**Background**

A builder of pick-and-place machines needs a compact belt-driven linear axis module. It carries a gripper or a small vertical slide from side to side between two stations. The axis is sold without a motor; the machine builder adds the motor, drive, switches and guards. The maker is a small milling and turning shop.

**Goals**

- Usable stroke 390 mm, horizontal.
- Payload 10 kg, with its centre up to 50 mm in front of the tool face.
- Thrust 400 N and speed at least 0.9 m/s.
- End stops that hold the motor's full push and catch the loaded carriage when it coasts in at full speed, without shifting.
- Belt tension adjustable with the axis in place.

**Constraints**

- Motor: 400 W servo, 1.3 N m, run at up to 4,000 rpm. Body 60 mm square and 130 mm long; pilot 50 x 3 mm; four 5.5 mm holes on a 70 mm circle; shaft 14 x 30 mm.
- Room with the motor fitted: 1,000 mm along the travel, 300 mm deep, 115 mm high. The machine's frame fills the space behind the whole travel; the space beyond one end is free.
- Mass without motor: 10 kg at most.
- Fixing to the frame: M6 screws in two rows 30 mm apart, at any place along the travel.
- Tool face: M5 threads with seats for 9 mm centring sleeves, on a 15 mm grid.
- Dry indoor factory air. No washdown.
- 200 a year. Mid-priced: cost matters, but not ahead of stiffness and service.
- The shop can pay for one modest die. It has no gear-cutting machine and no budget for moulds or casting patterns.

---

**What the brief asks of the drive and guide**

The carriage weighs just under 1 kg, so 400 N accelerates it and its 10 kg load at about 400 / 10.9 = 37 m/s². The belt pulls behind the rail and the load hangs in front of it. That offset, more than the weight, loads the guide.

**Getting 400 N and 0.9 m/s from one motor**

1. *Pulley.* An AT5 belt, 16 wide, on 25 teeth moves 25 x 5 = 125 mm a turn. 400 N then needs 400 x 0.125 / 2π = 8 N m. With the 8:1 gearing below, a pulley of 32 teeth would leave 408 N before any losses, which is too little.

2. *Ratio 8:1.* The motor gives 1.3 x 8 = 10.4 N m, or 523 N before losses. Speed is 4,000 / 8 x 0.125 = 62.5 m/min, or 1.04 m/s. A ratio of 5 gives only 327 N; a ratio of 10 gives only 0.83 m/s.

3. *Right-angle gearbox, motor along the travel.* With an in-line gearbox of the same size behind the coupling, the motor would end about 124 + 50 + 17 + 130 = 321 behind the beam's front face. With the carriage's 31 in front, that is 352 deep against 300. Turned upright, the motor breaks the height limit. Pointing back along the beam, it meets the frame. So it points outwards, past the drive end.

4. *Shaft with its own bearings.* When 400 N pulls the carriage towards the drive, the tight run carries 600 to 800 N, depending on where the carriage stands. At most, 800 + 400 = 1,200 N then pulls on the pulley. Two 6002 bearings take this, so the gearbox sees only torque. The rear one carries 1,200 x 26.5 / 51 = 624 N. With a 5.6 kN rating it lasts (5,600 / 624)³ = 720 million turns. The rear bearing is fixed between circlips; the front one floats in the drive cover.

5. *Torque chain.* A backlash-free jaw coupling with keyed hubs is good for 12 N m and the gearbox for 18. The machine's drive must therefore limit the motor to 12 / 8 = 1.5 N m. At that limit the thrust peaks at 12 x 2π / 0.125 = 603 N. The tight run then reaches about 950 N and a pulley carries up to 1,300 N, so the pieces are sized for these peaks.

**One beam that holds rail, belt and tensioner**

6. *Extruded 6063 beam, 650 x 50 x 74.* A solid aluminium bar would weigh 6.5 kg. With 1.5 kg of gearbox and 0.8 kg of rail, only 1.2 kg of the 10 would remain for drive head, carriage and stops, which need more than twice that. The shop's one die goes here. It also gives the slots for the frame, the stops and the drive head.

7. *Both belt runs inside the section.* The pulley axes lie 13 above the rail's centre. The upper run lies in an open channel, where the carriage can reach it; the lower run passes through a closed chamber behind the rail.

8. *Return pulley in the beam.* A separate return block would be another milled housing to align. Instead, a fork 26.4 wide slides in the 27 wide chamber. Two M5 screws through the end plate draw it back, and a set screw from the front locks it. The pulley is a smooth flanged roller of 36.37, the diameter of the drive pulley's groove floors, so both runs stay level.

**Guiding a load that hangs in front**

9. *Size 15 rail, two short blocks 62.5 apart.* Belt and load are 25 + 31 + 50 = 106 apart. 400 N x 0.106 m = 42 N m, which is 680 N on each block. One short block would take this moment over its own 24 mm body, at about 1.8 kN on its end balls.

10. *Carriage, 103 x 76 x 28, milled 6061.* A step lies on the upper side of both blocks and sets it parallel to the rail. Its face has eighteen M5 holes with centring seats. Eight of them are only 7 deep, and the arm's two dowels stand 32 apart, to clear the plugs of the end stops.

**Holding the belt's ends**

11. *Toothed steel plate and cover.* Each belt end lies in eight grooves, and the cover squeezes its back by 0.2. The clamp closes in plain sight; a 5 thick arm from the carriage then goes on top. Dowels take the pull. One of each pair sits in a slot, so the arm fits without hand work.

12. *Clamp set 10 towards the drive.* When the carriage meets the bracket at the return end, the clamp could still travel 4 before its thin end touches the pulley's track.

**Stopping a loaded carriage**

13. *Two brackets, 529 apart, in the front slots.* Each has two buffers 20 long, placed evenly about its two screws, which meet polyurethane plugs 30 long in the carriage. Contact starts 13 before metal meets metal. Free travel is 529 - 103 - 26 = 400, which leaves 5 beyond the stroke at each end.

**How the pieces are made**

- Beam: extruded, sawn, milled and anodised.
- Drive housing, cover, coupling housing, motor adapter, carriage, arm, stops and fork: milled 6061. Milling needs no mould or casting pattern, which the shop can't pay for. In drive housing and cover, the bearing seat and the fit that joins the two are cut in one set-up.
- Belt clamp and cover: milled C45, blackened.
- Drive pulley: sawn from toothed AT5 bar, so the shop cuts no teeth.
- Return pulley, flanges, shaft, axle, bushes and spacer: turned; shaft and axle are also ground.
- End plate: laser-cut steel. Slot nuts and nut strip: sawn flat bar.
- Plugs: cut from 90 Shore A polyurethane bar.
- Bought: rail, blocks, belt, gearbox, coupling, buffers, bearings and fasteners. The return pulley's 6000 bearings are ordered with C3 clearance, because both rings are pressed.
- The axis carries no cables or hoses. The motor stands still, so its cables need no chain.

**Order of assembly**

1. Slide the nuts into the beam, screw down the rail and push on the blocks.
2. Build the drive head with its shaft, bearings and front coupling hub. Screw it to the beam.
3. Add the coupling housing, then the gearbox. The gearbox screws go in from the front, through holes that the drive cover later closes.
4. Slide in the fork with the return pulley and fit the end plate.
5. Fit the carriage, thread the belt, close the clamp and add the arm.
6. Fit the drive cover, and only then tension the belt to 400 N a run. Lock the fork.
7. Clamp the stops and screw in the buffers.

In service, slacken the belt before taking off the drive cover, which holds the front bearing. Two holes in the coupling housing reach the front hub's screws.

**Check against the brief**

- Stroke 390: met, with 400 between buffers.
- Speed: met, 1.04 m/s.
- Thrust 400 N: to be tested. Motor, gearbox and coupling give it. By the rating for teeth on a pulley, however, eight teeth hold about 450 N against 600 to 800 N in the tight run. In the clamp they don't run in and out of mesh, and at the peak of 950 N their roots carry only 950 / (8 x 3.6 x 16) = 2 N/mm² in shear. I rely on the squeeze to keep the teeth from riding out, and a pull test to 400 + 800 = 1,200 N, the peak of a blow on the stops, must show it before release. If the teeth ride out, the clamp needs more of them. The belt maker's limits for cords and pulley mesh must be checked too.
- Payload 10 kg: to be tested. Besides the 680 N on each block, the weight adds 98 N x 0.072 m = 7 N m of roll, and the belt's height above the rail 400 N x 0.033 m = 13 N m. The sum must be held against the block maker's ratings, and full thrust depends on the same pull test.
- End stops, full push: expected to hold, to be tested. The push is 603 N; by the estimate below, a bracket slides at 3.9 / 0.0015 = 2,600 N.
- End stops, coasting: not shown yet. Load and carriage bring ½ x 10.9 x 1.04² = 5.9 J and the coupled rotor about 5 J, together 10.9 J. Buffers 15 long on plugs of 16 would crush by 8 and take an estimated 7 J; the rest should shift a bracket by some 1.5 mm. Buffers of 20 on plugs of 30 crush by 13 at about the same push, and so take 7 x 13 / 8 = 11.4 J. That is little to spare on an estimate, and the gearbox's fast shafts (175 g, radius about 9) add some 1 J, which is too much. Longer buffers must start 2 sooner, within the 5 spare, to take 7 x 15 / 8 = 13.1 J. The share of rotor and fast shafts then peaks near 2 x 6 / 0.015 = 800 N, or 16 N m: the coupling's maker must allow that above its 12, or a larger one go in. Before release, a test at full speed with 10 kg must show that the bracket stays put, that the belt stays in its clamp and that the coupling takes the rotor's share of the blow. The stops aren't made for a powered crash, which the machine builder's limit switches must prevent.
- Belt tension in place: met, from the end, where 1,000 - 876 = 124 is left for the key, and the front.
- Room with motor: met, 876 x 270 x 104.
- Mass: met, 9 kg.
- Motor and tool interfaces: met, with pilot bore 50, M5 on a 70 circle and shaft bore 14; M5 and 9 mm seats on a 15 grid.
- Frame: M6 slots 30 apart run the whole beam, but the drive head's foot stands 10 behind it and 3 into the carriage's travel. It must be milled flush.
- Dry indoor air: met. Rail and belt are open, so the axis suits no dirtier place.
- Cost: not costed. Die, pieces and bought parts must be priced for 200 a year.

design.py (build123d, millimetres) builds the pieces and their assembly, and ends with product, the parts list, where each made piece names the folder of its shop programs. Its other words: bodies: what moves as one, the first standing still; joins: how the copies of a body hold; joints: a tree, each at 0 in the pose drawn; flexible: thin and springy; stops: copies that meet at the end of a range; couples: gears, screws, belts and cables; order: each copy with the way it comes from, and how far; show: about six seconds of the product at work; stands: false if it is held, hung or bolted down; mounted: what a wall, door or bench holds; in_place: wound, tied or threaded where it sits; carries: the load of its use; yearly: how many are made in a year; spec: the ratings, loads, sizes and flows of such a product; tools: tool points with their payload; unit: two parts of one bought reducer or screw; tolerances: datums, sizes and fits that matter, by piece. Part 1 of 2:

FILE: design.py
"""Toothed-belt linear axis, 390 mm stroke, with a right-angle planetary gearbox and no motor."""
import math

from build123d import *


# Threads and general sizes
PITCH = {2: 0.4, 3: 0.5, 4: 0.7, 5: 0.8, 6: 1.0}
CLEAR = {4: 4.5, 5: 5.5, 6: 6.6}
COUNTERBORE = {4: 8, 5: 9.5, 6: 11}
SINK_D = 9.2  # seat of an ISO 10642 M4 head
LEAD = 0.5  # lead-in of bores, spigots and shaft ends
SMALL_LEAD = 0.3
SLIP = 0.02  # off a spigot or axle that is pushed in by hand
POINT = 118
RIGHT, LEFT, REAR, FRONT, UP, DOWN = (1, 0, 0), (-1, 0, 0), (0, 1, 0), (0, -1, 0), (0, 0, 1), (0, 0, -1)
SIDES = (-1, 1)

# Beam: origin at its drive end, on the front face, at the rail's centre
BEAM_L, BEAM_D, BEAM_H, BEAM_R = 650, 50, 74, 1
BELT_Y = BEAM_D / 2
SLOT_Z, SLOT_NECK = 15, 6.2
SLOT_LIP, SLOT_W, SLOT_DEPTH = 2, 10.4, 9.5  # keeps ISO 4032 M6 nuts and nuts of 10 x 6 flat bar from turning
CHANNEL_WALL, CHANNEL_FLOOR = 6, 25
STRIP_GROOVE_Z, STRIP_GROOVE_W, STRIP_GROOVE_DEPTH = 33, 2, 1.5
WEB, BOTTOM_WALL, DIE_R = 2.5, 4, 0.5
CHAMBER_W, CHAMBER_FLOOR, CHAMBER_ROOF = 27, -13, CHANNEL_FLOOR - WEB  # the lower belt run's chamber
WINDOW_L, WINDOW_W, WINDOW_WALL, WINDOW_R = 139, 22, 3, 6  # opening for the return pulley
END_HOLE_IN, END_HOLE_LOW, END_THREAD = 6.5, -29, 11
END_HOLES = [(y, z) for y in (END_HOLE_IN, BEAM_D - END_HOLE_IN) for z in (0, END_HOLE_LOW)]

# Profile rail size 15 and its two short runner blocks
RAIL_L, RAIL_W, RAIL_H, RAIL_PITCH, RAIL_SCREWS = 540, 15, 16, 60, 9
RAIL_BORE_D, RAIL_BORE_DEPTH = 7.5, 6.5
RACE_TOP, RACE_BOTTOM, RACE_DEPTH = 13, 6, 2
SEAT_W, SEAT_DEPTH, SEAT_FIRST = RAIL_W + 0.05, 1, 25
SEAT_HOLES = [(-SEAT_FIRST - k * RAIL_PITCH, SEAT_DEPTH, 0) for k in range(RAIL_SCREWS + 2)]
BLOCK_W, BLOCK_H, BLOCK_UNDER, BLOCK_BODY, BLOCK_CAP = 34, 24, 4.5, 24, 6
BLOCK_HOLES, BLOCK_THREAD, BLOCK_SPAN, BLOCK_PLAY = 26, 6, 62.5, 0.05
NIPPLE_H, NIPPLE_IN, CAP_SCREW_Z, CAP_SCREW_IN = 20, 4, 13.5, 4
SCRAPER_T, SCRAPER_IN = 0.5, 1
CAP_END = BLOCK_CAP + SCRAPER_T

# Belt AT5, 16 wide, and its pulleys
BELT_PITCH, BELT_W, BELT_BACK, TOOTH_H, TOOTH_TIP, TOOTH_ANGLE = 5, 16, 1.5, 1.2, 2.5, 25
TEETH, PULLEY_W, PULLEY_BORE = 25, 18, 22
GROOVE_DEPTH, GROOVE_FLOOR, GROOVE_ROOT_R, GROOVE_TIP_R = 1.1, 2.6, 0.3, 0.6  # AT5 groove of reduced play, on whose floor the belt's teeth bear
FEED = TEETH * BELT_PITCH  # travel for one turn
PITCH_LINE, PULLEY_UNDER = 0.61, 0.05  # AT5 to ISO 17396: the belt's cords run this far outside the pulley's tips, whose tolerance is minus only
PULLEY_D = round(FEED / math.pi - 2 * PITCH_LINE, 2)
CENTRES, AXIS_UP = 610, 13
IDLER_D, IDLER_W, FLANGE_D, FLANGE_T = PULLEY_D - 2 * GROOVE_DEPTH, 19.4, 44, 1
LAND_R = IDLER_D / 2 + TOOTH_H  # the belt's face between its teeth
FLANK = math.tan(math.radians(TOOTH_ANGLE))

# Bearings: bore, outside, width, outside of the inner ring
B6000, B6002, B6003 = (10, 26, 8, 15.1), (15, 32, 9, 20.4), (17, 35, 10, 22.8)

# Drive housing: origin on the drive axis, in the plane of the beam's front face
HEAD, HEAD_D, HEAD_EDGE = 70, 60, 1.5
FOOT_L, FOOT_T, FOOT_SLOPE, RELIEF_D = 75, 18, 36, 6
FOOT_TOP = -AXIS_UP - BEAM_H / 2
FOOT_BOTTOM = FOOT_TOP - FOOT_T
FOOT_SCREWS, FOOT_GRIP = (16, 38, 60), 8  # from the beam's end
FOOT_PINS, FOOT_PIN_D, FOOT_PIN_L, FOOT_PIN_IN = [(16, 5), (60, 45)], 5, 12, 8
BEAM_PIN_HOLE, BEAM_PIN_SLOT = FOOT_PIN_L - FOOT_PIN_IN + 0.5, 6  # the dowels sit in slots and only line the head up; the beam's end stops it
ROOM_D, ROOM_DEPTH, BELT_WAY = 48, 37, 44
SCREW_WAY_D = COUNTERBORE[5]  # four holes under the cover pass the gearbox screws and a straight driver
CORNER, CORNER_THREAD = 28, 14
CORNERS = [(i * CORNER, k * CORNER) for i in SIDES for k in SIDES]
FRONT_BEARING_Y, REAR_BEARING_Y = -6, 45
REAR_CLIP = REAR_BEARING_Y + B6002[2]
BORE_CLIP_D, BORE_CLIP_T, BORE_CLIP_GROOVE = 33.7, 1.2, 1.3  # DIN 472 for a 32 bore, one each side of the rear bearing
BORE_GROOVES = (REAR_BEARING_Y - BORE_CLIP_GROOVE, REAR_CLIP)

# Drive cover
COVER, COVER_T, COVER_R, COVER_EDGE, COVER_SINK = 72, 22, 5, 2, 6.5
SPIGOT_D, SPIGOT_L, COVER_SEAT, COVER_ROOM_D, COVER_ROOM = 50, 4, 7, 26, 14

# Drive shaft, along its own z from the housing's front face
FLANGE_RIM_D, FLANGE_DISC, FLANGE_HUB_D, FLANGE_HUB_L = 42, 1.5, 25, 8
FLANGE_BORE, FLANGE_TIGHT, PULLEY_TIGHT = 19, 0.04, 0.03  # the pulley is pressed on its seat, and a flange on the collar each side of it
PULLEY_SEAT_D, COLLAR_D, JOURNAL_D, STUB_D, STUB_END = PULLEY_BORE + PULLEY_TIGHT, FLANGE_BORE + FLANGE_TIGHT, B6002[0] + 0.01, 14, 85
SHAFT_CLIP_D, SHAFT_CLIP_T, SHAFT_CLIP_GROOVE, SHAFT_TAIL = 14.3, 1, 1.1, 3.5  # DIN 471 for a 15 shaft
KEY, KEY_L, KEY_DEPTH, KEY_AT = 5, 18, 3, 74.5  # DIN 6885 A
PULLEY_KEY, PULLEY_KEY_L, PULLEY_KEY_DEPTH, PULLEY_KEYWAY = 6, 14, 3.5, 2.8  # DIN 6885 A

# Coupling housing: origin on the drive axis, at its front face; one bore takes the pilots of drive housing and gearbox
BELL_L, ACCESS_D = 64, 8
BELL_GRIP = 37  # under the heads of the gearbox screws

HUB_D, HUB_L, JAW_GAP, JAW_ANGLE, SPIDER_BORE, SPIDER_T = 34, 22, 11, 36, 16, 10.5
HUB_SCREW_R, HUB_SCREWS, HUB_SEAT, HUB_SLIT = 10.5, (4.5, 16.5), 5, 1.5
HUB_GAP = 4  # from the drive housing's rear face
ACCESS_HOLES = [(-HUB_SCREW_R, HUB_GAP + at, HEAD / 2) for at in HUB_SCREWS]
SPACER_AT = REAR_CLIP + SHAFT_CLIP_T
SPACER_BORE, SPACER_D, SPACER_L = 15.1, 20, HEAD_D + HUB_GAP - SPACER_AT  # the front hub stops on it

# Gearbox size 60, along its own z from the output face; its gears are drawn to their pitch circles
GEAR_D, GEAR_FLANGE, GEAR_RING, GEAR_CORNER, GEAR_BACK, GEAR_EDGE = 60, 12, 38, 35, 40, 4
GEAR_CROSS = GEAR_FLANGE + GEAR_RING + GEAR_CORNER
GEAR_PILOT, GEAR_PILOT_L, GEAR_PCD, GEAR_THREAD, GEAR_SHAFT_L = 40, 3, 52, 9, 35
GEAR_HOLES = [(GEAR_PCD / 2 * math.cos(k * math.pi / 2), GEAR_PCD / 2 * math.sin(k * math.pi / 2)) for k in range(4)]
SUN_D, PLANET_D, PLANETS, PLANET_PIN, MESH = 7.5, 22.5, 3, 8, 0.2  # pitch circles of 15 and 45 teeth
RING_D, ORBIT = SUN_D + 2 * PLANET_D, (SUN_D + PLANET_D) / 2
RATIO = 1 + RING_D / SUN_D
OUTPUT_BEARINGS, CARRIER_AT, CARRIER_T, CARRIER_D, PLANET_W = (0, 13), 25, 7, 46, 15
BEVEL_D, BEVEL_FACE, BEVEL_BEARING = 32, 6, 21  # mitre gears
CLAMP_D, CLAMP_L, CLAMP_SCREW_R, CLAMP_SEAT, BUSH_D, BUSH_L = 30, 12, 10.5, 3.5, 16, 10

# Motor adapter: along its own z from the gearbox's input face
# It mates with the 60 mm flange of a 400 W servo motor: pilot 50 x 3, four 5.5 through holes on PCD 70, shaft 14 x 30
ADAPTER_T, MOTOR_PILOT, MOTOR_PILOT_L, MOTOR_THREAD = 17, 50, 3.5, 12
MOTOR_PCD, MOTOR_SHAFT, MOTOR_SHAFT_IN = 70, 14, 28
ADAPTER_BORE, ADAPTER_PCD, ADAPTER_TURN, ADAPTER_GRIP = 33, 45, 15, 9
ADAPTER_SEAT, ADAPTER_SEAT_L = 38, 2
JACK_D, JACK_R, JACK_DEPTH, JACK_TURN, ADAPTER_ACCESS_D = 7, 21, 3, -25, 7
CLAMP_AT = ADAPTER_T - MOTOR_PILOT_L - CLAMP_L / 2

# Carriage: origin at the middle of its front face
CARRIAGE_L, CARRIAGE_H, CARRIAGE_D, CARRIAGE_PLATE, CARRIAGE_EDGE = 103, 76, 28, 8, 0.5
NOTCH_W, BLOCK_SCREW_SINK = 35.5, 4.5
SHOULDER_H, SHOULDER_GAP, SHOULDER_R = 4, 35, 10  # reference edge that lies on the upper side of both blocks
GRID, CENTRING_D, CENTRING_DEPTH = 15, 9, 2  # M5 holes with seats for 9 H7 centring sleeves
GRID_THROUGH = [(i * GRID, 0, k * GRID) for k in SIDES for i in (-1, 0, 1)]
GRID_DEEP = [(i * GRID, 0, 2 * k * GRID) for k in SIDES for i in SIDES]
GRID_SHORT = [(i * GRID, 0, 2 * k * GRID) for k in SIDES for i in (-3, -2, 2, 3)]  # in front of the strike plugs
DEEP_THREAD, SHORT_THREAD = 12, 7
BLOCK_SCREWS = [(i * BLOCK_SPAN / 2, 0, k * BLOCK_HOLES / 2) for i in SIDES for k in SIDES]
STRIKE_Y, STRIKE_Z, STRIKE_BORE, PLUG_SUNK = 18, 27, 14, 1.5
PLUG_D, PLUG_L, PLUG_SEAT_D, PLUG_SEAT_L = 12, 30, 12.5, 1  # a polyurethane plug shares the crush with the buffer that it meets, and bulges into its bore
PLUG_DEPTH = PLUG_SUNK + PLUG_L
FLAG_Y, FLAG_Z, FLAG_THREAD = 5, 34.5, 5

# Belt arm: origin at the middle of its lower front edge
ARM_L, ARM_NECK, ARM_T, ARM_R, ARM_CORNER = 97, 64, 5, 6, 1
ARM_SCREW_X, ARM_SCREW_Y, ARM_THREAD = 37.5, 7, 9
ARM_PIN_X, ARM_PIN_Y, ARM_PIN_D, ARM_PIN_L, ARM_PIN_IN = 16, 20, 4, 10, 7  # between the strike plugs and behind the tool threads

# Belt clamp and its cover: origin where the belt's ends butt, on the tops of the clamp's teeth
CLAMP_TEETH, CLAMP_GROOVE, CLAMP_W, CLAMP_T = 8, 1.3, 36, 6.5  # eight teeth and four screws to each end, as on a standard AT5 clamp plate
CLAMP_PLATE_L, LUG_L, LUG_R = 2 * CLAMP_TEETH * BELT_PITCH + 1, 62, 3.5
CLAMP_GROOVES = [(k + 0.5) * BELT_PITCH for k in range(-CLAMP_TEETH, CLAMP_TEETH)]
CLAMP_ROW, CLAMP_SCREW_X, CLAMP_PIN_X = 12.5, (10, 25), 17.5
SQUEEZE, GUIDE_PLAY = 0.2, 0.25  # the cover presses the belt's back, and its heels close on the clamp each side of the belt
TIP_T, COVER_TIP_T = 3.5, 3  # the thin ends pass between the return pulley's flanges
CLAMP_SHIFT = 10  # towards the drive, which keeps it off the return pulley; one end stands out from under the arm
BELT_SCREW_X, HEAD_SUNK = 7.5, 0.1

# Stop bracket: origin at the middle of its seat on the beam
STOP_T, STOP_H, STOP_D, STOP_FLAT, STOP_TOP, STOP_R = 16, 70, 26, 23, 16, 6
STOP_SEAT, STOP_RELIEF, STOP_NOTCH_W, STOP_NOTCH_D = 20, 4, 17, 17.5
STOP_BORE, STOP_HOLE_D, STOP_HOLE_Y, STOP_HOLE_Z = 11, 3, -22, 21.5
NIPPLE_ROOM_D, NIPPLE_ROOM = 8, 2.5  # in the striking face, so that the carriage meets it and not the grease nipple
STOP_SCREW_L, LOW_HEAD = 35, 4  # DIN 7984 M6: the heads stay 1 behind the carriage's face
STOP_FACES = (-618, -89)
STROKE, OVERRUN = 390, 5
BUFFER_D, BUFFER_L, BUFFER_PLATE, BUFFER_STUD = 10, 20, 1.5, 10  # stop buffer with an M4 stud, one in each bore so that a blow doesn't turn the bracket
NUT_L, NUT_W, NUT_T, STRIP_L = 20, 10, 6, 60

# Tension fork: origin at the middle of the return pulley
FORK_PLAY, FORK_NOSE, FORK_TAIL, FORK_THROAT, FORK_R = 0.3, 12, 55, 28, 5.5
FORK_W = CHAMBER_W - 2 * FORK_PLAY
FORK_LOW, FORK_HIGH = CHAMBER_FLOOR - AXIS_UP + FORK_PLAY, CHAMBER_ROOF - AXIS_UP - FORK_PLAY
FORK_EDGE = 1  # clears the chamber's corners
GUARD_W, GUARD_TOP, GUARD_T, GUARD_END = 16, 23.5, 2, -2
IDLER_SHOULDER_D, IDLER_SHOULDER_T, AXLE_D, AXLE_L = 22, 1.5, 8, 26
IDLER_BUSH_D, IDLER_BUSH_L, IDLER_COLLAR_D, IDLER_COLLAR_T = B6000[0] + 0.01, 7.5, 14, 1.5  # pressed into each inner ring
IDLER_HALF = IDLER_SHOULDER_T / 2 + B6000[2]
FORK_GAP = 2 * (IDLER_HALF + IDLER_COLLAR_T) + 0.1
FORK_LEAD, FORK_FLARE = 2, 20  # lead-in of the gap: length and angle
PULL_Y, PULL_THREAD = 8, 20  # two screws draw the fork back, with 8 of take-up
LOCK_AT, LOCK_L = 40, 10  # a set screw locks it, this far from the beam's return end

# End plate
PLATE_T, PLATE_IN, PLATE_R, PLATE_NOTCH_W = 3, 1.5, 1, 11

# Places in the product: x = 0 on the drive axis, y = 0 on the beam's front face
RAIL_Z = FOOT_T + BEAM_H / 2
AXIS_Z = RAIL_Z + AXIS_UP
BEAM_X = -HEAD / 2
END_X = BEAM_X - BEAM_L
RAIL_X = BEAM_X + SEAT_HOLES[len(SEAT_HOLES) // 2][0]
RAIL_HOLES = [(k - RAIL_SCREWS // 2) * RAIL_PITCH for k in range(RAIL_SCREWS)]
CARRIAGE_X = -205
CARRIAGE_Y = SEAT_DEPTH - BLOCK_H - CARRIAGE_PLATE
ARM_Z = RAIL_Z + CARRIAGE_H / 2
ARM_BELT_Y = BELT_Y - CARRIAGE_Y
CLAMP_Z = AXIS_Z + LAND_R
CLAMP_TOP, CLAMP_PAD = ARM_Z - CLAMP_Z, BELT_BACK - SQUEEZE
BUFFER_Y = CARRIAGE_Y + STRIKE_Y
BUFFER_REACH = (STOP_FACES[1] - STOP_FACES[0] - CARRIAGE_L - STROKE) / 2 - OVERRUN
STOP_SINK = BUFFER_L - BUFFER_REACH - PLUG_SUNK
TRAVEL = [face - CARRIAGE_X - side * (CARRIAGE_L / 2 + BUFFER_REACH) for side, face in zip(SIDES, STOP_FACES)]
STOP_X = [face + side * STOP_T / 2 for side, face in zip(SIDES, STOP_FACES)]
HUB_Y = HEAD_D + HUB_GAP
GEAR_Y = HEAD_D + BELL_L
MOTOR_Y = GEAR_Y + GEAR_CROSS


def polar(radius, angle):
    return radius * math.cos(math.radians(angle)), radius * math.sin(math.radians(angle))


def drilled(size, thread):
    """Depth of the core hole under a blind thread."""
    return thread + 3 * PITCH[size]


def outline(corners):
    """A sketch through corners (u, v) or (u, v, radius)."""
    with BuildSketch() as sketch:
        Polygon(*[corner[:2] for corner in corners], align=None)
        for u, v, radius in [corner for corner in corners if len(corner) == 3]:
            fillet(sketch.vertices().sort_by_distance((u, v, 0))[0], radius)
    return sketch.sketch


def half_section(points):
    """The sketch (radius, z) of a round piece."""
    with BuildSketch(Plane.XZ) as sketch:
        Polygon(*points, align=None)
    return sketch.sketch


def square(size, edge):
    """Corners of a square with chamfered corners."""
    a, b = size / 2, size / 2 - edge
    return [(a, -b), (a, b), (b, a), (-b, a), (-a, b), (-a, -b), (-b, -a), (b, -a)]


def facing(points, normal):
    """Places on a face that looks along normal."""
    return Locations(*[Plane(point, z_dir=normal).location for point in points])


def blind(diameter, depth):
    """A drilled hole that ends in the drill's point."""
    Hole(diameter / 2, depth)
    with Locations(Location((0, 0, -depth), (180, 0, 0))):
        Cone(diameter / 2, 0, diameter / 2 / math.tan(math.radians(POINT / 2)), align=(Align.CENTER, Align.CENTER, Align.MIN), mode=Mode.SUBTRACT)


def tapped(size, thread):
    blind(size - PITCH[size], drilled(size, thread))
    Hole(size / 2, thread)


def seat(diameter, depth, lead=LEAD):
    """A flat-bottomed bore with its lead-in."""
    sunk(diameter, diameter + 2 * lead, depth)


def doweled(diameter, depth, lead=LEAD):
    """A reamed blind hole, drilled a little deeper."""
    seat(diameter, depth, lead)
    blind(diameter - 0.2, depth + 1)


def sunk(diameter, mouth, depth):
    bore(diameter, depth)
    Cone(diameter / 2, mouth / 2, (mouth - diameter) / 2, align=(Align.CENTER, Align.CENTER, Align.MAX), mode=Mode.SUBTRACT)


def bore(diameter, depth):
    Cylinder(diameter / 2, depth, align=(Align.CENTER, Align.CENTER, Align.MAX), mode=Mode.SUBTRACT)


def boss(diameter, length):
    """A spigot with its lead-in."""
    Cylinder(diameter / 2, length - LEAD, align=(Align.CENTER, Align.CENTER, Align.MIN))
    with Locations((0, 0, length - LEAD)):
        Cone(diameter / 2, diameter / 2 - LEAD, LEAD, align=(Align.CENTER, Align.CENTER, Align.MIN))


def block(x, y, z, mode=Mode.ADD):
    """A box between two values on each axis."""
    with Locations((min(x), min(y), min(z))):
        Box(abs(x[1] - x[0]), abs(y[1] - y[0]), abs(z[1] - z[0]), align=Align.MIN, mode=mode)


def span(size):
    return -size / 2, size / 2


# Made pieces

def beam_section():
    """The extrusion's section in (y, z)."""
    neck, wide, side, low = SLOT_NECK / 2, SLOT_W / 2, CHAMBER_W / 2, -BEAM_H / 2
    half_slot = [(neck, -1), (neck, SLOT_LIP, DIE_R), (wide, SLOT_LIP, DIE_R), (wide, SLOT_DEPTH, DIE_R)]
    slot = outline(half_slot + [(-u, *rest) for u, *rest in reversed(half_slot)])
    half_cellar = [(wide + WEB, low + SLOT_DEPTH + WEB, DIE_R), (wide + WEB, low + BOTTOM_WALL, DIE_R), (side, low + BOTTOM_WALL, DIE_R), (side, CHAMBER_FLOOR - WEB, DIE_R)]
    cellar = outline(half_cellar + [(-u, *rest) for u, *rest in reversed(half_cellar)])
    with BuildSketch() as section:
        RectangleRounded(BEAM_D, BEAM_H, BEAM_R, align=(Align.MIN, Align.CENTER))
        with Locations(*[Location((y, k * SLOT_Z), turn) for y, turn in ((0, -90), (BEAM_D, 90)) for k in SIDES], Location((BELT_Y, low))):
            add(slot, mode=Mode.SUBTRACT)
        with Locations((BELT_Y, CHANNEL_FLOOR)):
            RectangleRounded(BEAM_D - 2 * CHANNEL_WALL, BEAM_H, DIE_R, align=(Align.CENTER, Align.MIN), mode=Mode.SUBTRACT)
        with Locations((BELT_Y, STRIP_GROOVE_Z)):
            RectangleRounded(BEAM_D - 2 * (CHANNEL_WALL - STRIP_GROOVE_DEPTH), STRIP_GROOVE_W, DIE_R, mode=Mode.SUBTRACT)
        with Locations((BELT_Y, CHAMBER_FLOOR)):
            RectangleRounded(CHAMBER_W, CHAMBER_ROOF - CHAMBER_FLOOR, DIE_R, align=(Align.CENTER, Align.MIN), mode=Mode.SUBTRACT)
        with Locations((BELT_Y, 0)):
            add(cellar, mode=Mode.SUBTRACT)
    return section.sketch


def window(front, rear):
    """Corners of a pocket that is open at the beam's return end."""
    out, end = -BEAM_L - 3 * WINDOW_R, WINDOW_L - BEAM_L
    return [(out, front), (end, front, WINDOW_R), (end, rear, WINDOW_R), (out, rear)]


UPPER_WINDOW = window(WINDOW_WALL, BELT_Y)
LOWER_WINDOW = window(BELT_Y - WINDOW_W / 2, BELT_Y + WINDOW_W / 2)
BEAM_PINS = [(-x, y, -BEAM_H / 2) for x, y in FOOT_PINS]
LOCK_HOLE = (LOCK_AT - BEAM_L, SEAT_DEPTH, 0)
FRONT_WALL = BELT_Y - CHAMBER_W / 2 - SEAT_DEPTH


def make_beam():
    with BuildPart() as beam:
        with BuildSketch(Plane.YZ):
            add(beam_section())
        extrude(amount=-BEAM_L)
        block((-BEAM_L, 0), (0, SEAT_DEPTH), span(SEAT_W), Mode.SUBTRACT)
        for corners, floor in ((UPPER_WINDOW, CHANNEL_FLOOR), (LOWER_WINDOW, CHAMBER_ROOF)):
            with BuildSketch(Plane.XY.offset(floor)):
                add(outline(corners))
            extrude(amount=BEAM_H / 2, mode=Mode.SUBTRACT)
        with facing(SEAT_HOLES, FRONT):
            bore(4, FRONT_WALL)
        with facing([LOCK_HOLE], FRONT):
            bore(5, FRONT_WALL)
        for mouth, depth, taper in ((0, BEAM_PIN_HOLE, 0), (2 * LEAD, LEAD, 45)):
            for point in BEAM_PINS:
                with BuildSketch(Plane(point)):
                    SlotOverall(BEAM_PIN_SLOT + mouth, FOOT_PIN_D + mouth)
                extrude(amount=depth, taper=taper, mode=Mode.SUBTRACT)
        with facing([(-BEAM_L, y, z) for y, z in END_HOLES], LEFT):
            tapped(4, END_THREAD)
    return beam.part


HOUSING_OUTLINE = [
    (HEAD / 2, FOOT_BOTTOM + FOOT_SLOPE), (HEAD / 2, HEAD / 2 - HEAD_EDGE), (HEAD / 2 - HEAD_EDGE, HEAD / 2),
    (HEAD_EDGE - HEAD / 2, HEAD / 2), (-HEAD / 2, HEAD / 2 - HEAD_EDGE), (-HEAD / 2, FOOT_TOP),
    (-HEAD / 2 - FOOT_L, FOOT_TOP), (-HEAD / 2 - FOOT_L, FOOT_BOTTOM), (HEAD / 2 - FOOT_SLOPE, FOOT_BOTTOM)]
HOUSING_SCREWS = [(-HEAD / 2 - x, BELT_Y, FOOT_BOTTOM) for x in FOOT_SCREWS]
HOUSING_PINS = [(-HEAD / 2 - x, y, FOOT_TOP) for x, y in FOOT_PINS]


def make_drive_housing():
    with BuildPart() as housing:
        with BuildSketch(Plane.XZ):
            add(outline(HOUSING_OUTLINE))
            with Locations((-HEAD / 2, FOOT_TOP)):
                Circle(RELIEF_D / 2, mode=Mode.SUBTRACT)
        extrude(amount=-HEAD_D)
        block((-HEAD / 2, 0), (0, ROOM_DEPTH), span(BELT_WAY), Mode.SUBTRACT)
        with facing([(0, 0, 0)], FRONT):
            bore(ROOM_D, ROOM_DEPTH)
            seat(SPIGOT_D, SPIGOT_L + 1)
        with facing([(0, HEAD_D, 0)], REAR):
            boss(GEAR_PILOT - SLIP, GEAR_PILOT_L)
        with facing([(0, HEAD_D + GEAR_PILOT_L, 0)], REAR):
            seat(B6002[1], HEAD_D + GEAR_PILOT_L - ROOM_DEPTH)
        with facing([(0, y, 0) for y in BORE_GROOVES], FRONT):
            bore(BORE_CLIP_D, BORE_CLIP_GROOVE)
        with facing([(x, 0, z) for x, z in GEAR_HOLES], FRONT):
            bore(SCREW_WAY_D, HEAD_D)
        for y, normal in ((0, FRONT), (HEAD_D, REAR)):
            with facing([(x, y, z) for x, z in CORNERS], normal):
                tapped(6, CORNER_THREAD)
        with facing(HOUSING_SCREWS, DOWN):
            bore(CLEAR[6], FOOT_T)
            bore(COUNTERBORE[6], FOOT_T - FOOT_GRIP)
        with facing(HOUSING_PINS, UP):
            doweled(FOOT_PIN_D, FOOT_PIN_IN)
    return housing.part


def make_drive_cover():
    with BuildPart() as cover:
        with BuildSketch(Plane.XZ):
            RectangleRounded(COVER, COVER, COVER_R)
        extrude(amount=COVER_T)
        chamfer(cover.edges().group_by(Axis.Y)[0], COVER_EDGE)
        with facing([(0, 0, 0)], REAR):
            boss(SPIGOT_D - SLIP, SPIGOT_L)
        with facing([(0, SPIGOT_L, 0)], REAR):
            seat(B6002[1], SPIGOT_L + COVER_SEAT)
            bore(COVER_ROOM_D, SPIGOT_L + COVER_ROOM)
        with facing([(x, -COVER_T, z) for x, z in CORNERS], FRONT):
            bore(CLEAR[6], COVER_T)
            bore(COUNTERBORE[6], COVER_SINK)
    return cover.part


def make_coupling_housing():
    with BuildPart() as bell:
        with BuildSketch(Plane.XZ):
            add(outline(square(HEAD, HEAD_EDGE)))
        extrude(amount=-BELL_L)
        for y, normal in ((0, FRONT), (BELL_L, REAR)):
            with facing([(0, y, 0)], normal):
                seat(GEAR_PILOT, BELL_L / 2)
        with facing([(x, 0, z) for x, z in CORNERS], FRONT):
            bore(CLEAR[6], BELL_L)
        with facing([(x, 0, z) for x, z in GEAR_HOLES], FRONT):
            bore(CLEAR[5], BELL_L)
            bore(COUNTERBORE[5], BELL_L - BELL_GRIP)
        with facing(ACCESS_HOLES, UP):
            bore(ACCESS_D, HEAD / 2)
    return bell.part


MOTOR_HOLES = [polar(MOTOR_PCD / 2, 45 + 90 * k) for k in range(4)]
ADAPTER_HOLES = [polar(ADAPTER_PCD / 2, ADAPTER_TURN + 90 * k) for k in range(4)]
ADAPTER_ACCESS = (CLAMP_SCREW_R, GEAR_D / 2, CLAMP_AT)
JACK_HOLES = [polar(JACK_R, JACK_TURN + 180 * k) for k in range(2)]


def make_motor_adapter():
    with BuildPart() as adapter:
        extrude(outline(square(GEAR_D, GEAR_EDGE)), amount=ADAPTER_T)
        with Locations((0, 0, ADAPTER_T)):
            seat(MOTOR_PILOT, MOTOR_PILOT_L)
            bore(ADAPTER_BORE, ADAPTER_T)
            with Locations(*MOTOR_HOLES):
                tapped(5, MOTOR_THREAD)
            with Locations(*ADAPTER_HOLES):
                bore(CLEAR[4], ADAPTER_T)
                bore(COUNTERBORE[4], ADAPTER_T - ADAPTER_GRIP)
            with Locations(*JACK_HOLES):
                blind(JACK_D, MOTOR_PILOT_L + JACK_DEPTH)
        with facing([(0, 0, 0)], DOWN):
            seat(ADAPTER_SEAT, ADAPTER_SEAT_L)
        with facing([ADAPTER_ACCESS], REAR):
            bore(ADAPTER_ACCESS_D, GEAR_D / 2)
    return adapter.part


def carriage_end(side, y, z):
    return [(side * CARRIAGE_L / 2, y, k * z) for k in SIDES]


ARM_SCREWS = [(i * ARM_SCREW_X, ARM_SCREW_Y) for i in SIDES]
ARM_PINS = [(i * ARM_PIN_X, ARM_PIN_Y) for i in SIDES]


def make_carriage():
    with BuildPart() as carriage:
        block(span(CARRIAGE_L), (0, CARRIAGE_D), span(CARRIAGE_H))
        chamfer(carriage.edges().group_by(Axis.Y)[0], CARRIAGE_EDGE)
        block(span(CARRIAGE_L), (CARRIAGE_PLATE + SHOULDER_H, CARRIAGE_D), span(NOTCH_W), Mode.SUBTRACT)
        with BuildSketch(Plane.XZ.offset(-CARRIAGE_PLATE)):
            with Locations((0, BLOCK_W / 2)):
                Rectangle(CARRIAGE_L, (BLOCK_W + NOTCH_W) / 2, align=(Align.CENTER, Align.MAX))
            with Locations((0, NOTCH_W / 2 - SHOULDER_R)):
                SlotCenterToCenter(SHOULDER_GAP, 2 * SHOULDER_R)
        extrude(amount=-SHOULDER_H, mode=Mode.SUBTRACT)
        with facing(GRID_THROUGH + GRID_DEEP + GRID_SHORT, FRONT):
            seat(CENTRING_D, CENTRING_DEPTH, SMALL_LEAD)
        with facing(GRID_THROUGH, FRONT):
            bore(5, CARRIAGE_PLATE)
        with facing(GRID_DEEP, FRONT):
            tapped(5, DEEP_THREAD)
        with facing(GRID_SHORT, FRONT):
            tapped(5, SHORT_THREAD)
        with facing(BLOCK_SCREWS, FRONT):
            bore(CLEAR[4], CARRIAGE_PLATE)
            bore(COUNTERBORE[4], BLOCK_SCREW_SINK)
        for side, normal in zip(SIDES, (LEFT, RIGHT)):
            with facing(carriage_end(side, STRIKE_Y, STRIKE_Z), normal):
                seat(STRIKE_BORE, PLUG_DEPTH - PLUG_SEAT_L)
                bore(PLUG_SEAT_D, PLUG_DEPTH)
            with facing(carriage_end(side, FLAG_Y, FLAG_Z), normal):
                tapped(3, FLAG_THREAD)
        with facing([(x, y, CARRIAGE_H / 2) for x, y in ARM_SCREWS], UP):
            tapped(5, ARM_THREAD)
        with facing([(x, y, CARRIAGE_H / 2) for x, y in ARM_PINS], UP):
            doweled(ARM_PIN_D, ARM_PIN_IN, SMALL_LEAD)
    return carriage.part


def make_strike_plug():
    """Polyurethane, 90 Shore A."""
    with BuildPart() as plug:
        with BuildSketch():
            Circle(PLUG_D / 2)
        extrude(amount=PLUG_L)
    return plug.part


ARM_END = ARM_BELT_Y + CLAMP_W / 2
ARM_HALF = [(ARM_L / 2, 0, ARM_CORNER), (ARM_L / 2, CARRIAGE_D, ARM_CORNER), (ARM_NECK / 2, CARRIAGE_D, ARM_R), (ARM_NECK / 2, ARM_END, ARM_CORNER)]
ARM_OUTLINE = ARM_HALF + [(-x, y, r) for x, y, r in reversed(ARM_HALF)]
BELT_SCREWS = [(i * BELT_SCREW_X, ARM_BELT_Y + CLAMP_ROW) for i in SIDES]
CLAMP_PINS = [(i * CLAMP_PIN_X, -CLAMP_ROW) for i in SIDES]
ARM_DOWELS = ARM_PINS + [(x + CLAMP_SHIFT, y + ARM_BELT_Y) for x, y in CLAMP_PINS]
ARM_PIN_HOLE = ARM_PIN_L - ARM_PIN_IN + 0.3
ARM_SLOTS, ARM_SEATS = ARM_DOWELS[::2], ARM_DOWELS[1::2]  # one dowel of each pair lies in a slot along their line, and the other takes the belt's pull
ARM_SLOT_L, ARM_SLOT_BAND, ARM_PIN_DEPTH = 5, 0.02, ARM_PIN_HOLE + 0.5


def make_belt_arm():
    with BuildPart() as arm:
        extrude(outline(ARM_OUTLINE), amount=ARM_T)
        with facing([(x, y, ARM_T) for x, y in ARM_SCREWS], UP):
            bore(CLEAR[5], ARM_T)
        with facing([(x, y, ARM_T) for x, y in BELT_SCREWS], UP):
            sunk(CLEAR[4], SINK_D, ARM_T)
        with facing([(x, y, 0) for x, y in ARM_SEATS], DOWN):
            seat(ARM_PIN_D, ARM_PIN_HOLE, SMALL_LEAD)
            bore(ARM_PIN_D - 0.2, ARM_PIN_DEPTH)
        for mouth, depth, taper in ((0, ARM_PIN_DEPTH, 0), (2 * SMALL_LEAD, SMALL_LEAD, 45)):
            with BuildSketch():
                with Locations(*ARM_SLOTS):
                    SlotOverall(ARM_SLOT_L + mouth, ARM_PIN_D + mouth)
            extrude(amount=depth, taper=taper, mode=Mode.SUBTRACT)
    return arm.part


CLAMP_QUARTER = [(CLAMP_PLATE_L / 2, BELT_W / 2), (LUG_L / 2, BELT_W / 2, LUG_R), (LUG_L / 2, CLAMP_W / 2, LUG_R)]
CLAMP_HALF = [(x, -y, *r) for x, y, *r in reversed(CLAMP_QUARTER)] + CLAMP_QUARTER
CLAMP_OUTLINE = CLAMP_HALF + [(-x, *rest) for x, *rest in reversed(CLAMP_HALF)]
CLAMP_HOLES = [(i * x, k * CLAMP_ROW) for i in SIDES for x in CLAMP_SCREW_X for k in SIDES]
CLAMP_TIPS = [(i * LUG_L / 2, i * CLAMP_PLATE_L / 2) for i in SIDES]
CLAMP_ARM_HOLES = [(x - CLAMP_SHIFT, y - ARM_BELT_Y) for x, y in BELT_SCREWS]
CLAMP_GUIDE = span(BELT_W + 2 * GUIDE_PLAY)


def make_belt_clamp():
    floor = TOOTH_TIP / 2
    mouth = floor + CLAMP_GROOVE * FLANK
    with BuildPart() as clamp:
        extrude(outline(CLAMP_OUTLINE), amount=CLAMP_T, dir=DOWN)
        for side in SIDES:
            block(span(CLAMP_PLATE_L), (side * BELT_W / 2, side * CLAMP_W / 2), (-CLAMP_GROOVE, 0), Mode.SUBTRACT)
        with BuildSketch(Plane.XZ):
            with Locations(*[(x, 0) for x in CLAMP_GROOVES]):
                Polygon((-floor, -CLAMP_GROOVE), (floor, -CLAMP_GROOVE), (mouth, 0), (-mouth, 0), align=None)
        extrude(amount=BELT_W / 2, both=True, mode=Mode.SUBTRACT)
        for tip in CLAMP_TIPS:
            block(tip, span(CLAMP_W), (-CLAMP_T, -TIP_T), Mode.SUBTRACT)
        with facing([(x, y, 0) for x, y in CLAMP_HOLES], UP):
            bore(4, CLAMP_T)
    return clamp.part


def make_clamp_cover():
    height = CLAMP_TOP + CLAMP_GROOVE
    with BuildPart() as cover:
        with BuildSketch(Plane.XY.offset(-CLAMP_GROOVE)):
            add(outline(CLAMP_OUTLINE))
        extrude(amount=height)
        block(span(CLAMP_PLATE_L), CLAMP_GUIDE, (-CLAMP_GROOVE, CLAMP_PAD), Mode.SUBTRACT)
        for tip in CLAMP_TIPS:
            block(tip, span(CLAMP_W), (-CLAMP_GROOVE, CLAMP_PAD), Mode.SUBTRACT)
            block(tip, span(CLAMP_W), (CLAMP_PAD + COVER_TIP_T, CLAMP_TOP), Mode.SUBTRACT)
        with facing([(x, y, CLAMP_TOP) for x, y in CLAMP_HOLES], UP):
            sunk(CLEAR[4], SINK_D, height)
        with facing([(x, y, CLAMP_TOP) for x, y in CLAMP_ARM_HOLES], UP):
            bore(4, height)
        with facing([(x, y, CLAMP_TOP) for x, y in CLAMP_PINS], UP):
            seat(ARM_PIN_D, height, SMALL_LEAD)
    return cover.part


STOP_HALF = [(0, STOP_SEAT), (-STOP_RELIEF, STOP_SEAT), (-STOP_RELIEF, STOP_H / 2), (-STOP_TOP, STOP_H / 2, STOP_R), (-STOP_D, STOP_FLAT, STOP_R)]
STOP_OUTLINE = STOP_HALF + [(y, -z, *r) for y, z, *r in reversed(STOP_HALF)]
NIPPLE_PLACE = (STOP_T / 2, SEAT_DEPTH - NIPPLE_H, 0)


def make_stop_bracket():
    """Its striking face looks along +x."""
    with BuildPart() as stop:
        with BuildSketch(Plane.YZ):
            add(outline(STOP_OUTLINE))
            with Locations(*[(STOP_HOLE_Y, k * STOP_HOLE_Z) for k in SIDES]):
                Circle(STOP_HOLE_D / 2, mode=Mode.SUBTRACT)
        extrude(amount=STOP_T / 2, both=True)
        block(span(STOP_T), (-STOP_NOTCH_D, 0), span(STOP_NOTCH_W), Mode.SUBTRACT)
        for side, normal in zip(SIDES, (LEFT, RIGHT)):
            with facing([(side * STOP_T / 2, BUFFER_Y, k * STRIKE_Z) for k in SIDES], normal):
                seat(STOP_BORE, STOP_SINK, SMALL_LEAD)
                bore(4, STOP_T)
        with facing([NIPPLE_PLACE], RIGHT):
            bore(NIPPLE_ROOM_D, NIPPLE_ROOM)
        with facing([(0, -STOP_D, k * SLOT_Z) for k in SIDES], FRONT):
            bore(CLEAR[6], STOP_D)
    return stop.part


FORK_MOUTH = polar(3 * FORK_R, FORK_FLARE)
FORK_CHEEK = [(FORK_NOSE - FORK_LEAD + FORK_MOUTH[0], FORK_GAP / 2 + FORK_MOUTH[1]), (FORK_NOSE - FORK_LEAD, FORK_GAP / 2), (-FORK_THROAT, FORK_GAP / 2, FORK_R)]
FORK_SLOT = FORK_CHEEK + [(x, -y, *r) for x, y, *r in reversed(FORK_CHEEK)]


def make_tension_fork():
    with BuildPart() as fork:
        block((-FORK_TAIL, FORK_NOSE), span(FORK_W), (FORK_LOW, FORK_HIGH))
        chamfer(fork.edges().filter_by(Axis.X), FORK_EDGE)
        block((-FORK_TAIL, GUARD_END), span(GUARD_W), (FORK_HIGH, GUARD_TOP))
        with BuildSketch(Plane.XY.offset(FORK_LOW)):
            add(outline(FORK_SLOT))
        extrude(amount=GUARD_TOP - GUARD_T - FORK_LOW, mode=Mode.SUBTRACT)
        with facing([(0, -FORK_W / 2, 0)], FRONT):
            seat(AXLE_D, FORK_W)
        with facing([(-FORK_TAIL, i * PULL_Y, 0) for i in SIDES], LEFT):
            tapped(5, PULL_THREAD)
    return fork.part


# Nuts slide into the rear and bottom slots through notches in the end plate
BOTTOM_NOTCH = [(BELT_Y + i * PLATE_NOTCH_W / 2, depth - BEAM_H / 2) for i, depth in ((-1, 0), (-1, SLOT_DEPTH), (1, SLOT_DEPTH), (1, 0))]
REAR_NOTCHES = [(BEAM_D - depth, k * SLOT_Z + i * PLATE_NOTCH_W / 2) for k in SIDES for i, depth in ((-1, 0), (-1, SLOT_DEPTH), (1, SLOT_DEPTH), (1, 0))]
PLATE_OUTLINE = [(PLATE_IN, BEAM_H / 2, PLATE_R), (PLATE_IN, -BEAM_H / 2, PLATE_R), *BOTTOM_NOTCH, (BEAM_D, -BEAM_H / 2, PLATE_R), *REAR_NOTCHES, (BEAM_D, BEAM_H / 2, PLATE_R)]
PULL_HOLES = [(BELT_Y + i * PULL_Y, AXIS_UP) for i in SIDES]


def make_end_plate():
    with BuildPart() as plate:
        with BuildSketch():
            add(outline(PLATE_OUTLINE))
            with Locations(*PULL_HOLES):
                Circle(CLEAR[5] / 2, mode=Mode.SUBTRACT)
            with Locations(*END_HOLES):
                Circle(CLEAR[4] / 2, mode=Mode.SUBTRACT)
        extrude(amount=PLATE_T)
    return plate.part


SHAFT_START = FRONT_BEARING_Y - SHAFT_TAIL
FRONT_SHOULDER, STUB_START = FRONT_BEARING_Y + B6002[2], HUB_Y - LEAD
PULLEY_FRONT, PULLEY_REAR = BELT_Y - PULLEY_W / 2, BELT_Y + PULLEY_W / 2
CLIP_GROOVES = (FRONT_BEARING_Y - SHAFT_CLIP_GROOVE, REAR_CLIP)
KEYWAYS = [(STUB_D, KEY_AT, KEY, KEY_L, KEY_DEPTH), (PULLEY_BORE, BELT_Y, PULLEY_KEY, PULLEY_KEY_L, PULLEY_KEY_DEPTH)]


def shaft_profile(grinding=0):
    """The drive shaft's turned outline (radius, z) from its front end, without the circlip grooves."""
    j, c, p, s = (JOURNAL_D + grinding) / 2, (COLLAR_D + grinding) / 2, (PULLEY_SEAT_D + grinding) / 2, (STUB_D - SLIP) / 2
    return [(j - LEAD, SHAFT_START), (j, SHAFT_START + LEAD), (j, FRONT_SHOULDER), (c - LEAD, FRONT_SHOULDER), (c, FRONT_SHOULDER + LEAD),
            (c, PULLEY_FRONT), (p - SMALL_LEAD, PULLEY_FRONT), (p, PULLEY_FRONT + SMALL_LEAD), (p, PULLEY_REAR), (c, PULLEY_REAR),
            (c, REAR_BEARING_Y - LEAD), (c - LEAD, REAR_BEARING_Y), (j, REAR_BEARING_Y), (j, STUB_START - j + s), (s, STUB_START), (s, STUB_END - LEAD), (s - LEAD, STUB_END)]


def make_drive_shaft():
    with BuildPart() as shaft:
        revolve(half_section([(0, SHAFT_START), *shaft_profile(), (0, STUB_END)]), Axis.Z)
        with BuildSketch(*[Plane.XY.offset(z) for z in CLIP_GROOVES]):
            Circle(COLLAR_D / 2)
            Circle(SHAFT_CLIP_D / 2, mode=Mode.SUBTRACT)
        extrude(amount=SHAFT_CLIP_GROOVE, mode=Mode.SUBTRACT)
        for diameter, at, width, length, depth in KEYWAYS:
            with BuildSketch(Plane.YZ.offset(diameter / 2 - depth)):
                with Locations((0, at)):
                    SlotOverall(length, width, rotation=90)
            extrude(amount=width, mode=Mode.SUBTRACT)
    return shaft.part


def pulley_section():
    """The section of AT5 pulley bar."""
    floor, mouth = GROOVE_FLOOR / 2, GROOVE_FLOOR / 2 + GROOVE_DEPTH * FLANK
    on_rim = lambda corner: corner.center().length > (PULLEY_D - GROOVE_DEPTH) / 2
    with BuildSketch() as section:
        with Locations(Location((0, 0), 90)):
            Circle(PULLEY_D / 2)
        with PolarLocations(PULLEY_D / 2, TEETH, start_angle=90):
            Polygon((-GROOVE_DEPTH, -floor), (0, -mouth), (0, mouth), (-GROOVE_DEPTH, floor), align=None, mode=Mode.SUBTRACT)
        roots = [corner for corner in section.vertices() if not on_rim(corner)]
        fillet([corner for corner in section.vertices() if on_rim(corner)], GROOVE_TIP_R)
        fillet([section.vertices().sort_by_distance(corner)[0] for corner in roots], GROOVE_ROOT_R)
    return section.sketch


def make_drive_pulley():
    with BuildPart() as pulley:
        extrude(pulley_section(), amount=PULLEY_W)
        for z, normal in ((0, DOWN), (PULLEY_W, UP)):
            with facing([(0, 0, z)], normal):
                seat(PULLEY_BORE, PULLEY_W / 2)
        block((0, PULLEY_BORE / 2 + PULLEY_KEYWAY), span(PULLEY_KEY), (0, PULLEY_W), Mode.SUBTRACT)
    return pulley.part


def make_pulley_flange():
    """Its face towards the belt lies on z = 0."""
    b, h, r = FLANGE_BORE / 2, FLANGE_HUB_D / 2, FLANGE_RIM_D / 2
    with BuildPart() as flange:
        revolve(half_section([(b, LEAD), (b + LEAD, 0), (r - LEAD, 0), (r, LEAD), (r, FLANGE_DISC), (h, FLANGE_DISC), (h, FLANGE_HUB_L), (b, FLANGE_HUB_L)]), Axis.Z)
    return flange.part


IDLER_SEAT_D, IDLER_SEAT_BAND = B6000[1] - 0.02, [-0.01, 0.005]  # stays tight when warm, on outer rings that turn under load


def make_return_pulley():
    half = [(IDLER_SHOULDER_D / 2, IDLER_SHOULDER_T / 2), (IDLER_SEAT_D / 2, IDLER_SHOULDER_T / 2), (IDLER_SEAT_D / 2, IDLER_W / 2 - LEAD), (IDLER_SEAT_D / 2 + LEAD, IDLER_W / 2),
            (FLANGE_D / 2, IDLER_W / 2), (FLANGE_D / 2, IDLER_W / 2 - FLANGE_T), (IDLER_D / 2, IDLER_W / 2 - FLANGE_T)]
    with BuildPart() as pulley:
        revolve(half_section(half + [(r, -z) for r, z in reversed(half)]), Axis.Z)
    return pulley.part


def make_idler_axle():
    return make_pin(AXLE_D - SLIP, AXLE_L)

def make_idler_bush():
    """Its collar lies on the inner ring at z = 0."""
    b, s, c, t = AXLE_D / 2, IDLER_BUSH_D / 2, IDLER_COLLAR_D / 2, IDLER_COLLAR_T
    with BuildPart() as bush:
        revolve(half_section([(b, -IDLER_BUSH_L), (s - SMALL_LEAD, -IDLER_BUSH_L), (s, SMALL_LEAD - IDLER_BUSH_L), (s, 0), (c, 0), (c, t - LEAD), (c - LEAD, t), (b + LEAD, t), (b, t - LEAD)]), Axis.Z)
    return bush.part


def make_spacer():
    with BuildPart() as spacer:
        add(make_ring(SPACER_BORE, SPACER_D, SPACER_L))
        chamfer(spacer.edges().filter_by(GeomType.CIRCLE).group_by(SortBy.RADIUS)[0], SMALL_LEAD)
    return spacer.part


STRIP_HOLES = [x - FOOT_SCREWS[1] for x in FOOT_SCREWS]


def make_slot_nut(length=NUT_L, holes=(0,)):
    with BuildPart() as nut:
        with BuildSketch():
            Rectangle(length, NUT_W)
            with Locations(*[(x, 0) for x in holes]):
                Circle(6 / 2, mode=Mode.SUBTRACT)
        extrude(amount=NUT_T)
    return nut.part


def make_nut_strip():
    return make_slot_nut(STRIP_L, STRIP_HOLES)


# Bought parts

def make_ring(inside, outside, width):
    with BuildPart() as ring:
        with BuildSketch():
            Circle(outside / 2)
            Circle(inside / 2, mode=Mode.SUBTRACT)
        extrude(amount=width)
    return ring.part


def make_pin(diameter, length):
    with BuildPart() as pin:
        Cylinder(diameter / 2, length, align=(Align.CENTER, Align.CENTER, Align.MIN))
        chamfer(pin.edges().filter_by(GeomType.CIRCLE), LEAD)
    return pin.part


def socket(top, across, depth):
    with BuildSketch(Plane.XY.offset(top - depth)) as hexagon:
        RegularPolygon(across / 2, 6, major_radius=False)
    extrude(hexagon.sketch, amount=depth, mode=Mode.SUBTRACT)


def shank(size, length):
    return [(0, -length), (0.4 * size, -length), (size / 2, 0.1 * size - length)]


def make_cap_screw(size, length):
    """ISO 4762."""
    head, key = {4: (7, 3), 5: (8.5, 4), 6: (10, 5)}[size]
    with BuildPart() as screw:
        revolve(half_section([*shank(size, length), (size / 2, 0), (head / 2, 0), (head / 2, 0.9 * size), (0.45 * head, size), (0, size)]), Axis.Z)
        socket(size, key, 0.55 * size)
    return screw.part


def make_low_screw(length, size=6, head=10, key=4):
    """DIN 7984."""
    with BuildPart() as screw:
        revolve(half_section([*shank(size, length), (size / 2, 0), (head / 2, 0), (head / 2, LOW_HEAD - LEAD), (head / 2 - LEAD, LOW_HEAD), (0, LOW_HEAD)]), Axis.Z)
        socket(LOW_HEAD, key, 0.5 * size)
    return screw.part


def make_button_screw(size, length):
    """ISO 7380."""
    head, height, key = {4: (7.6, 2.2, 2.5), 5: (9.5, 2.75, 3)}[size]
    with BuildPart() as screw:
        with BuildSketch(Plane.XZ):
            with BuildLine():
                Polyline((0.7 * key, height), (0, height), *shank(size, length), (size / 2, 0), (head / 2, 0), (head / 2, 0.15 * height))
                RadiusArc((head / 2, 0.15 * height), (0.7 * key, height), -0.55 * head)
            make_face()
        revolve(axis=Axis.Z)
        socket(height, key, 0.6 * height)
    return screw.part


def make_sunk_screw(length, size=4, head=9, key=2.5):
    """ISO 10642."""
    with BuildPart() as screw:
        revolve(half_section([*shank(size, length), (size / 2, (size - head) / 2), (head / 2, 0), (0, 0)]), Axis.Z)
        socket(0, key, 0.45 * size)
    return screw.part


def make_set_screw(length, size=5, key=2.5):
    """ISO 4026."""
    with BuildPart() as screw:
        revolve(half_section([*shank(size, length), (size / 2, 0), (0, 0)]), Axis.Z)
        socket(0, key, 0.6 * size)
    return screw.part


def make_inner_ring(bearing):
    return make_ring(bearing[0], bearing[3], bearing[2])


def make_outer_ring(bearing):
    """With its balls and seals, which stand back from the faces."""
    _, outside, width, inner = bearing
    r, land, seal = outside / 2, outside / 2 - 0.15 * (outside - bearing[0]), inner / 2 + 0.3
    with BuildPart() as ring:
        revolve(half_section([(seal, 0.3), (land, 0.3), (land, 0), (r, 0), (r, width), (land, width), (land, width - 0.3), (seal, width - 0.3)]), Axis.Z)
    return ring.part


def make_circlip(inside, outside, thickness, eyes, eye_d, eye_angle):
    """An open ring with two eyes for the pliers, on the radius eyes."""
    with BuildPart() as clip:
        with BuildSketch():
            Circle(outside / 2)
            Circle(inside / 2, mode=Mode.SUBTRACT)
            Polygon((0, 0), polar(outside, -eye_angle), polar(outside, eye_angle), align=None, mode=Mode.SUBTRACT)
            with Locations(polar(eyes, -eye_angle), polar(eyes, eye_angle)):
                Circle(eye_d / 2)
                Circle(eye_d / 4, mode=Mode.SUBTRACT)
        extrude(amount=thickness)
    return clip.part


def make_key(size, length):
    with BuildPart() as key:
        with BuildSketch(Plane.YZ):
            SlotOverall(length, size, rotation=90)
        extrude(amount=size)
    return key.part


def rail_section(play=0.0):
    """In (y, z), with the rail's seat at y = 0 and its top towards -y."""
    side, race = RAIL_W / 2 + play, RAIL_W / 2 + play - RACE_DEPTH
    half = [(0, side), (-RACE_BOTTOM, side), (-RACE_BOTTOM - RACE_DEPTH, race), (RACE_DEPTH - RACE_TOP, race), (-RACE_TOP, side), (1 - RAIL_H - play, side), (-RAIL_H - play, side - 1)]
    return outline(half + [(y, -z) for y, z in reversed(half)])


def make_rail():
    with BuildPart() as rail:
        with BuildSketch(Plane.YZ):
            add(rail_section())
        extrude(amount=RAIL_L / 2, both=True)
        with facing([(x, -RAIL_H, 0) for x in RAIL_HOLES], FRONT):
            bore(CLEAR[4], RAIL_H)
            bore(RAIL_BORE_D, RAIL_BORE_DEPTH)
    return rail.part


def make_runner_block():
    with BuildPart() as runner:
        block(span(BLOCK_BODY), (-BLOCK_H, -BLOCK_UNDER), span(BLOCK_W))
        chamfer(runner.edges().filter_by(Axis.X), LEAD)
        with BuildSketch(Plane.YZ):
            add(rail_section(BLOCK_PLAY))
        extrude(amount=BLOCK_BODY, both=True, mode=Mode.SUBTRACT)
        with facing([(0, -BLOCK_H, k * BLOCK_HOLES / 2) for k in SIDES], FRONT):
            bore(4, BLOCK_THREAD)
        for side, normal in zip(SIDES, (LEFT, RIGHT)):
            with facing([(side * BLOCK_BODY / 2, -NIPPLE_H, k * CAP_SCREW_Z) for k in SIDES], normal):
                bore(2, CAP_SCREW_IN + 1)
    return runner.part


def make_block_cap():
    """Ball return and wiper, from the block's end face towards +x."""
    with BuildPart() as cap:
        block((0, BLOCK_CAP), (LEAD - BLOCK_H, -BLOCK_UNDER), span(BLOCK_W - 1))
        chamfer(cap.edges().filter_by(Axis.X), 1)
        with BuildSketch(Plane.YZ):
            add(rail_section(2 * BLOCK_PLAY))
        extrude(amount=BLOCK_CAP, mode=Mode.SUBTRACT)
        with facing([(BLOCK_CAP, -NIPPLE_H, 0)], RIGHT):
            bore(3, NIPPLE_IN)
        with facing([(BLOCK_CAP, -NIPPLE_H, k * CAP_SCREW_Z) for k in SIDES], RIGHT):
            bore(2.2, BLOCK_CAP)
    return cap.part


def make_block_scraper():
    """The steel plate on a cap's end."""
    with BuildPart() as scraper:
        with BuildSketch(Plane.YZ):
            with Locations((LEAD - BLOCK_H + SCRAPER_IN, 0)):
                RectangleRounded(BLOCK_H - BLOCK_UNDER - LEAD - 2 * SCRAPER_IN, BLOCK_W - 1 - 2 * SCRAPER_IN, 1, align=(Align.MIN, Align.CENTER))
            add(rail_section(LEAD), mode=Mode.SUBTRACT)
            with Locations((-NIPPLE_H, 0)):
                Circle(3.2 / 2, mode=Mode.SUBTRACT)
            with Locations(*[(-NIPPLE_H, k * CAP_SCREW_Z) for k in SIDES]):
                Circle(2.2 / 2, mode=Mode.SUBTRACT)
        extrude(amount=SCRAPER_T)
    return scraper.part


def make_cap_bolt():
    with BuildPart() as bolt:
        revolve(half_section([(0, -CAP_END - CAP_SCREW_IN), (1, -CAP_END - CAP_SCREW_IN), (1, 0), (1.8, 0), (1.8, 1.2), (0, 1.2)]), Axis.Z)
        socket(1.2, 1.5, 1)
    return bolt.part


def make_grease_nipple():
    """Funnel type, M3."""
    with BuildPart() as nipple:
        revolve(half_section([(0, -NIPPLE_IN), (1.5, -NIPPLE_IN), (1.5, 0), (2.5, 0), (2.5, 1.6), (1.5, 1.6), (0, 0.4)]), Axis.Z)
    return nipple.part


def make_belt():
    """In its own plane, with the drive pulley at the origin."""
    land, root = LAND_R, TOOTH_TIP / 2 + TOOTH_H * FLANK
    straight, step = CENTRES // BELT_PITCH, 360 / TEETH
    teeth = [Location((-k * BELT_PITCH, land), 90) for k in range(straight)]
    teeth += [Location((-CENTRES, 0), 90 + k * step) * Location((land, 0)) for k in range(TEETH // 2 + 1)]
    teeth += [Location(((k + 0.5) * BELT_PITCH - CENTRES, -land), -90) for k in range(straight)]
    teeth += [Location((0, 0), 90 - k * step) * Location((land, 0)) for k in range(TEETH // 2, 0, -1)]
    tooth = [(0, -root), (-TOOTH_H, -TOOTH_TIP / 2), (-TOOTH_H, TOOTH_TIP / 2), (0, root)]
    inside = Face(Wire.make_polygon([(at * Location(corner)).position for at in teeth for corner in tooth]))
    with BuildPart() as belt:
        with BuildSketch():
            with Locations((-CENTRES / 2, 0)):
                SlotCenterToCenter(CENTRES, 2 * (LAND_R + BELT_BACK))
            add(inside, mode=Mode.SUBTRACT, clean=False)
        extrude(amount=BELT_W, clean=False)
    return belt.part


def make_buffer():
    with BuildPart() as buffer:
        with BuildSketch(Plane.XY.offset(BUFFER_PLATE)):
            Circle(BUFFER_D / 2)
        extrude(amount=BUFFER_L - BUFFER_PLATE)
        fillet(buffer.edges().group_by(Axis.Z)[-1], 1)
    return buffer.part


def make_buffer_stud():
    with BuildPart() as stud:
        revolve(half_section([*shank(4, BUFFER_STUD), (4 / 2, 0), (BUFFER_D / 2, 0), (BUFFER_D / 2, BUFFER_PLATE), (0, BUFFER_PLATE)]), Axis.Z)
    return stud.part


def sectors(count, angle, start):
    """Sectors of the coupling's ring, each so many degrees wide."""
    with BuildSketch() as sketch:
        with PolarLocations(0, count, start_angle=start):
            Polygon((SPIDER_BORE / 4, 0), polar(SPIDER_BORE / 2, -angle / 2), polar(HUB_D, -angle / 2), polar(HUB_D, angle / 2), polar(SPIDER_BORE / 2, angle / 2), align=None)
        Circle(HUB_D / 2, mode=Mode.INTERSECT)
        Circle(SPIDER_BORE / 2 + 2, mode=Mode.SUBTRACT)
    return sketch.sketch


def make_coupling_hub():
    with BuildPart() as hub:
        Cylinder(HUB_D / 2, HUB_L, align=(Align.CENTER, Align.CENTER, Align.MIN))
        with BuildSketch(Plane.XY.offset(HUB_L)):
            add(sectors(3, JAW_ANGLE, 0))
        extrude(amount=JAW_GAP - 1)
        chamfer(hub.edges().group_by(Axis.Z)[-1].filter_by(GeomType.LINE), 2 * LEAD)
        with facing([(0, 0, 0)], DOWN):
            seat(STUB_D, HUB_L)
        block((0, STUB_D / 2 + 2.3), span(KEY + 0.02), (0, HUB_L), Mode.SUBTRACT)
        block((-HUB_D, 0), span(HUB_SLIT), (0, HUB_L), Mode.SUBTRACT)
        for y, diameter, depth in ((HUB_D, 4, HUB_D), (0, CLEAR[4], HUB_D), (-HUB_SEAT, COUNTERBORE[4] - 0.5, HUB_D)):
            with facing([(-HUB_SCREW_R, y, z) for z in HUB_SCREWS], REAR):
                bore(diameter, depth)
    return hub.part


def make_coupling_spider():
    with BuildPart() as spider:
        with BuildSketch():
            Circle(HUB_D / 2)
            Circle(SPIDER_BORE / 2, mode=Mode.SUBTRACT)
            add(sectors(6, JAW_ANGLE, 0), mode=Mode.SUBTRACT)
        extrude(amount=SPIDER_T)
    return spider.part
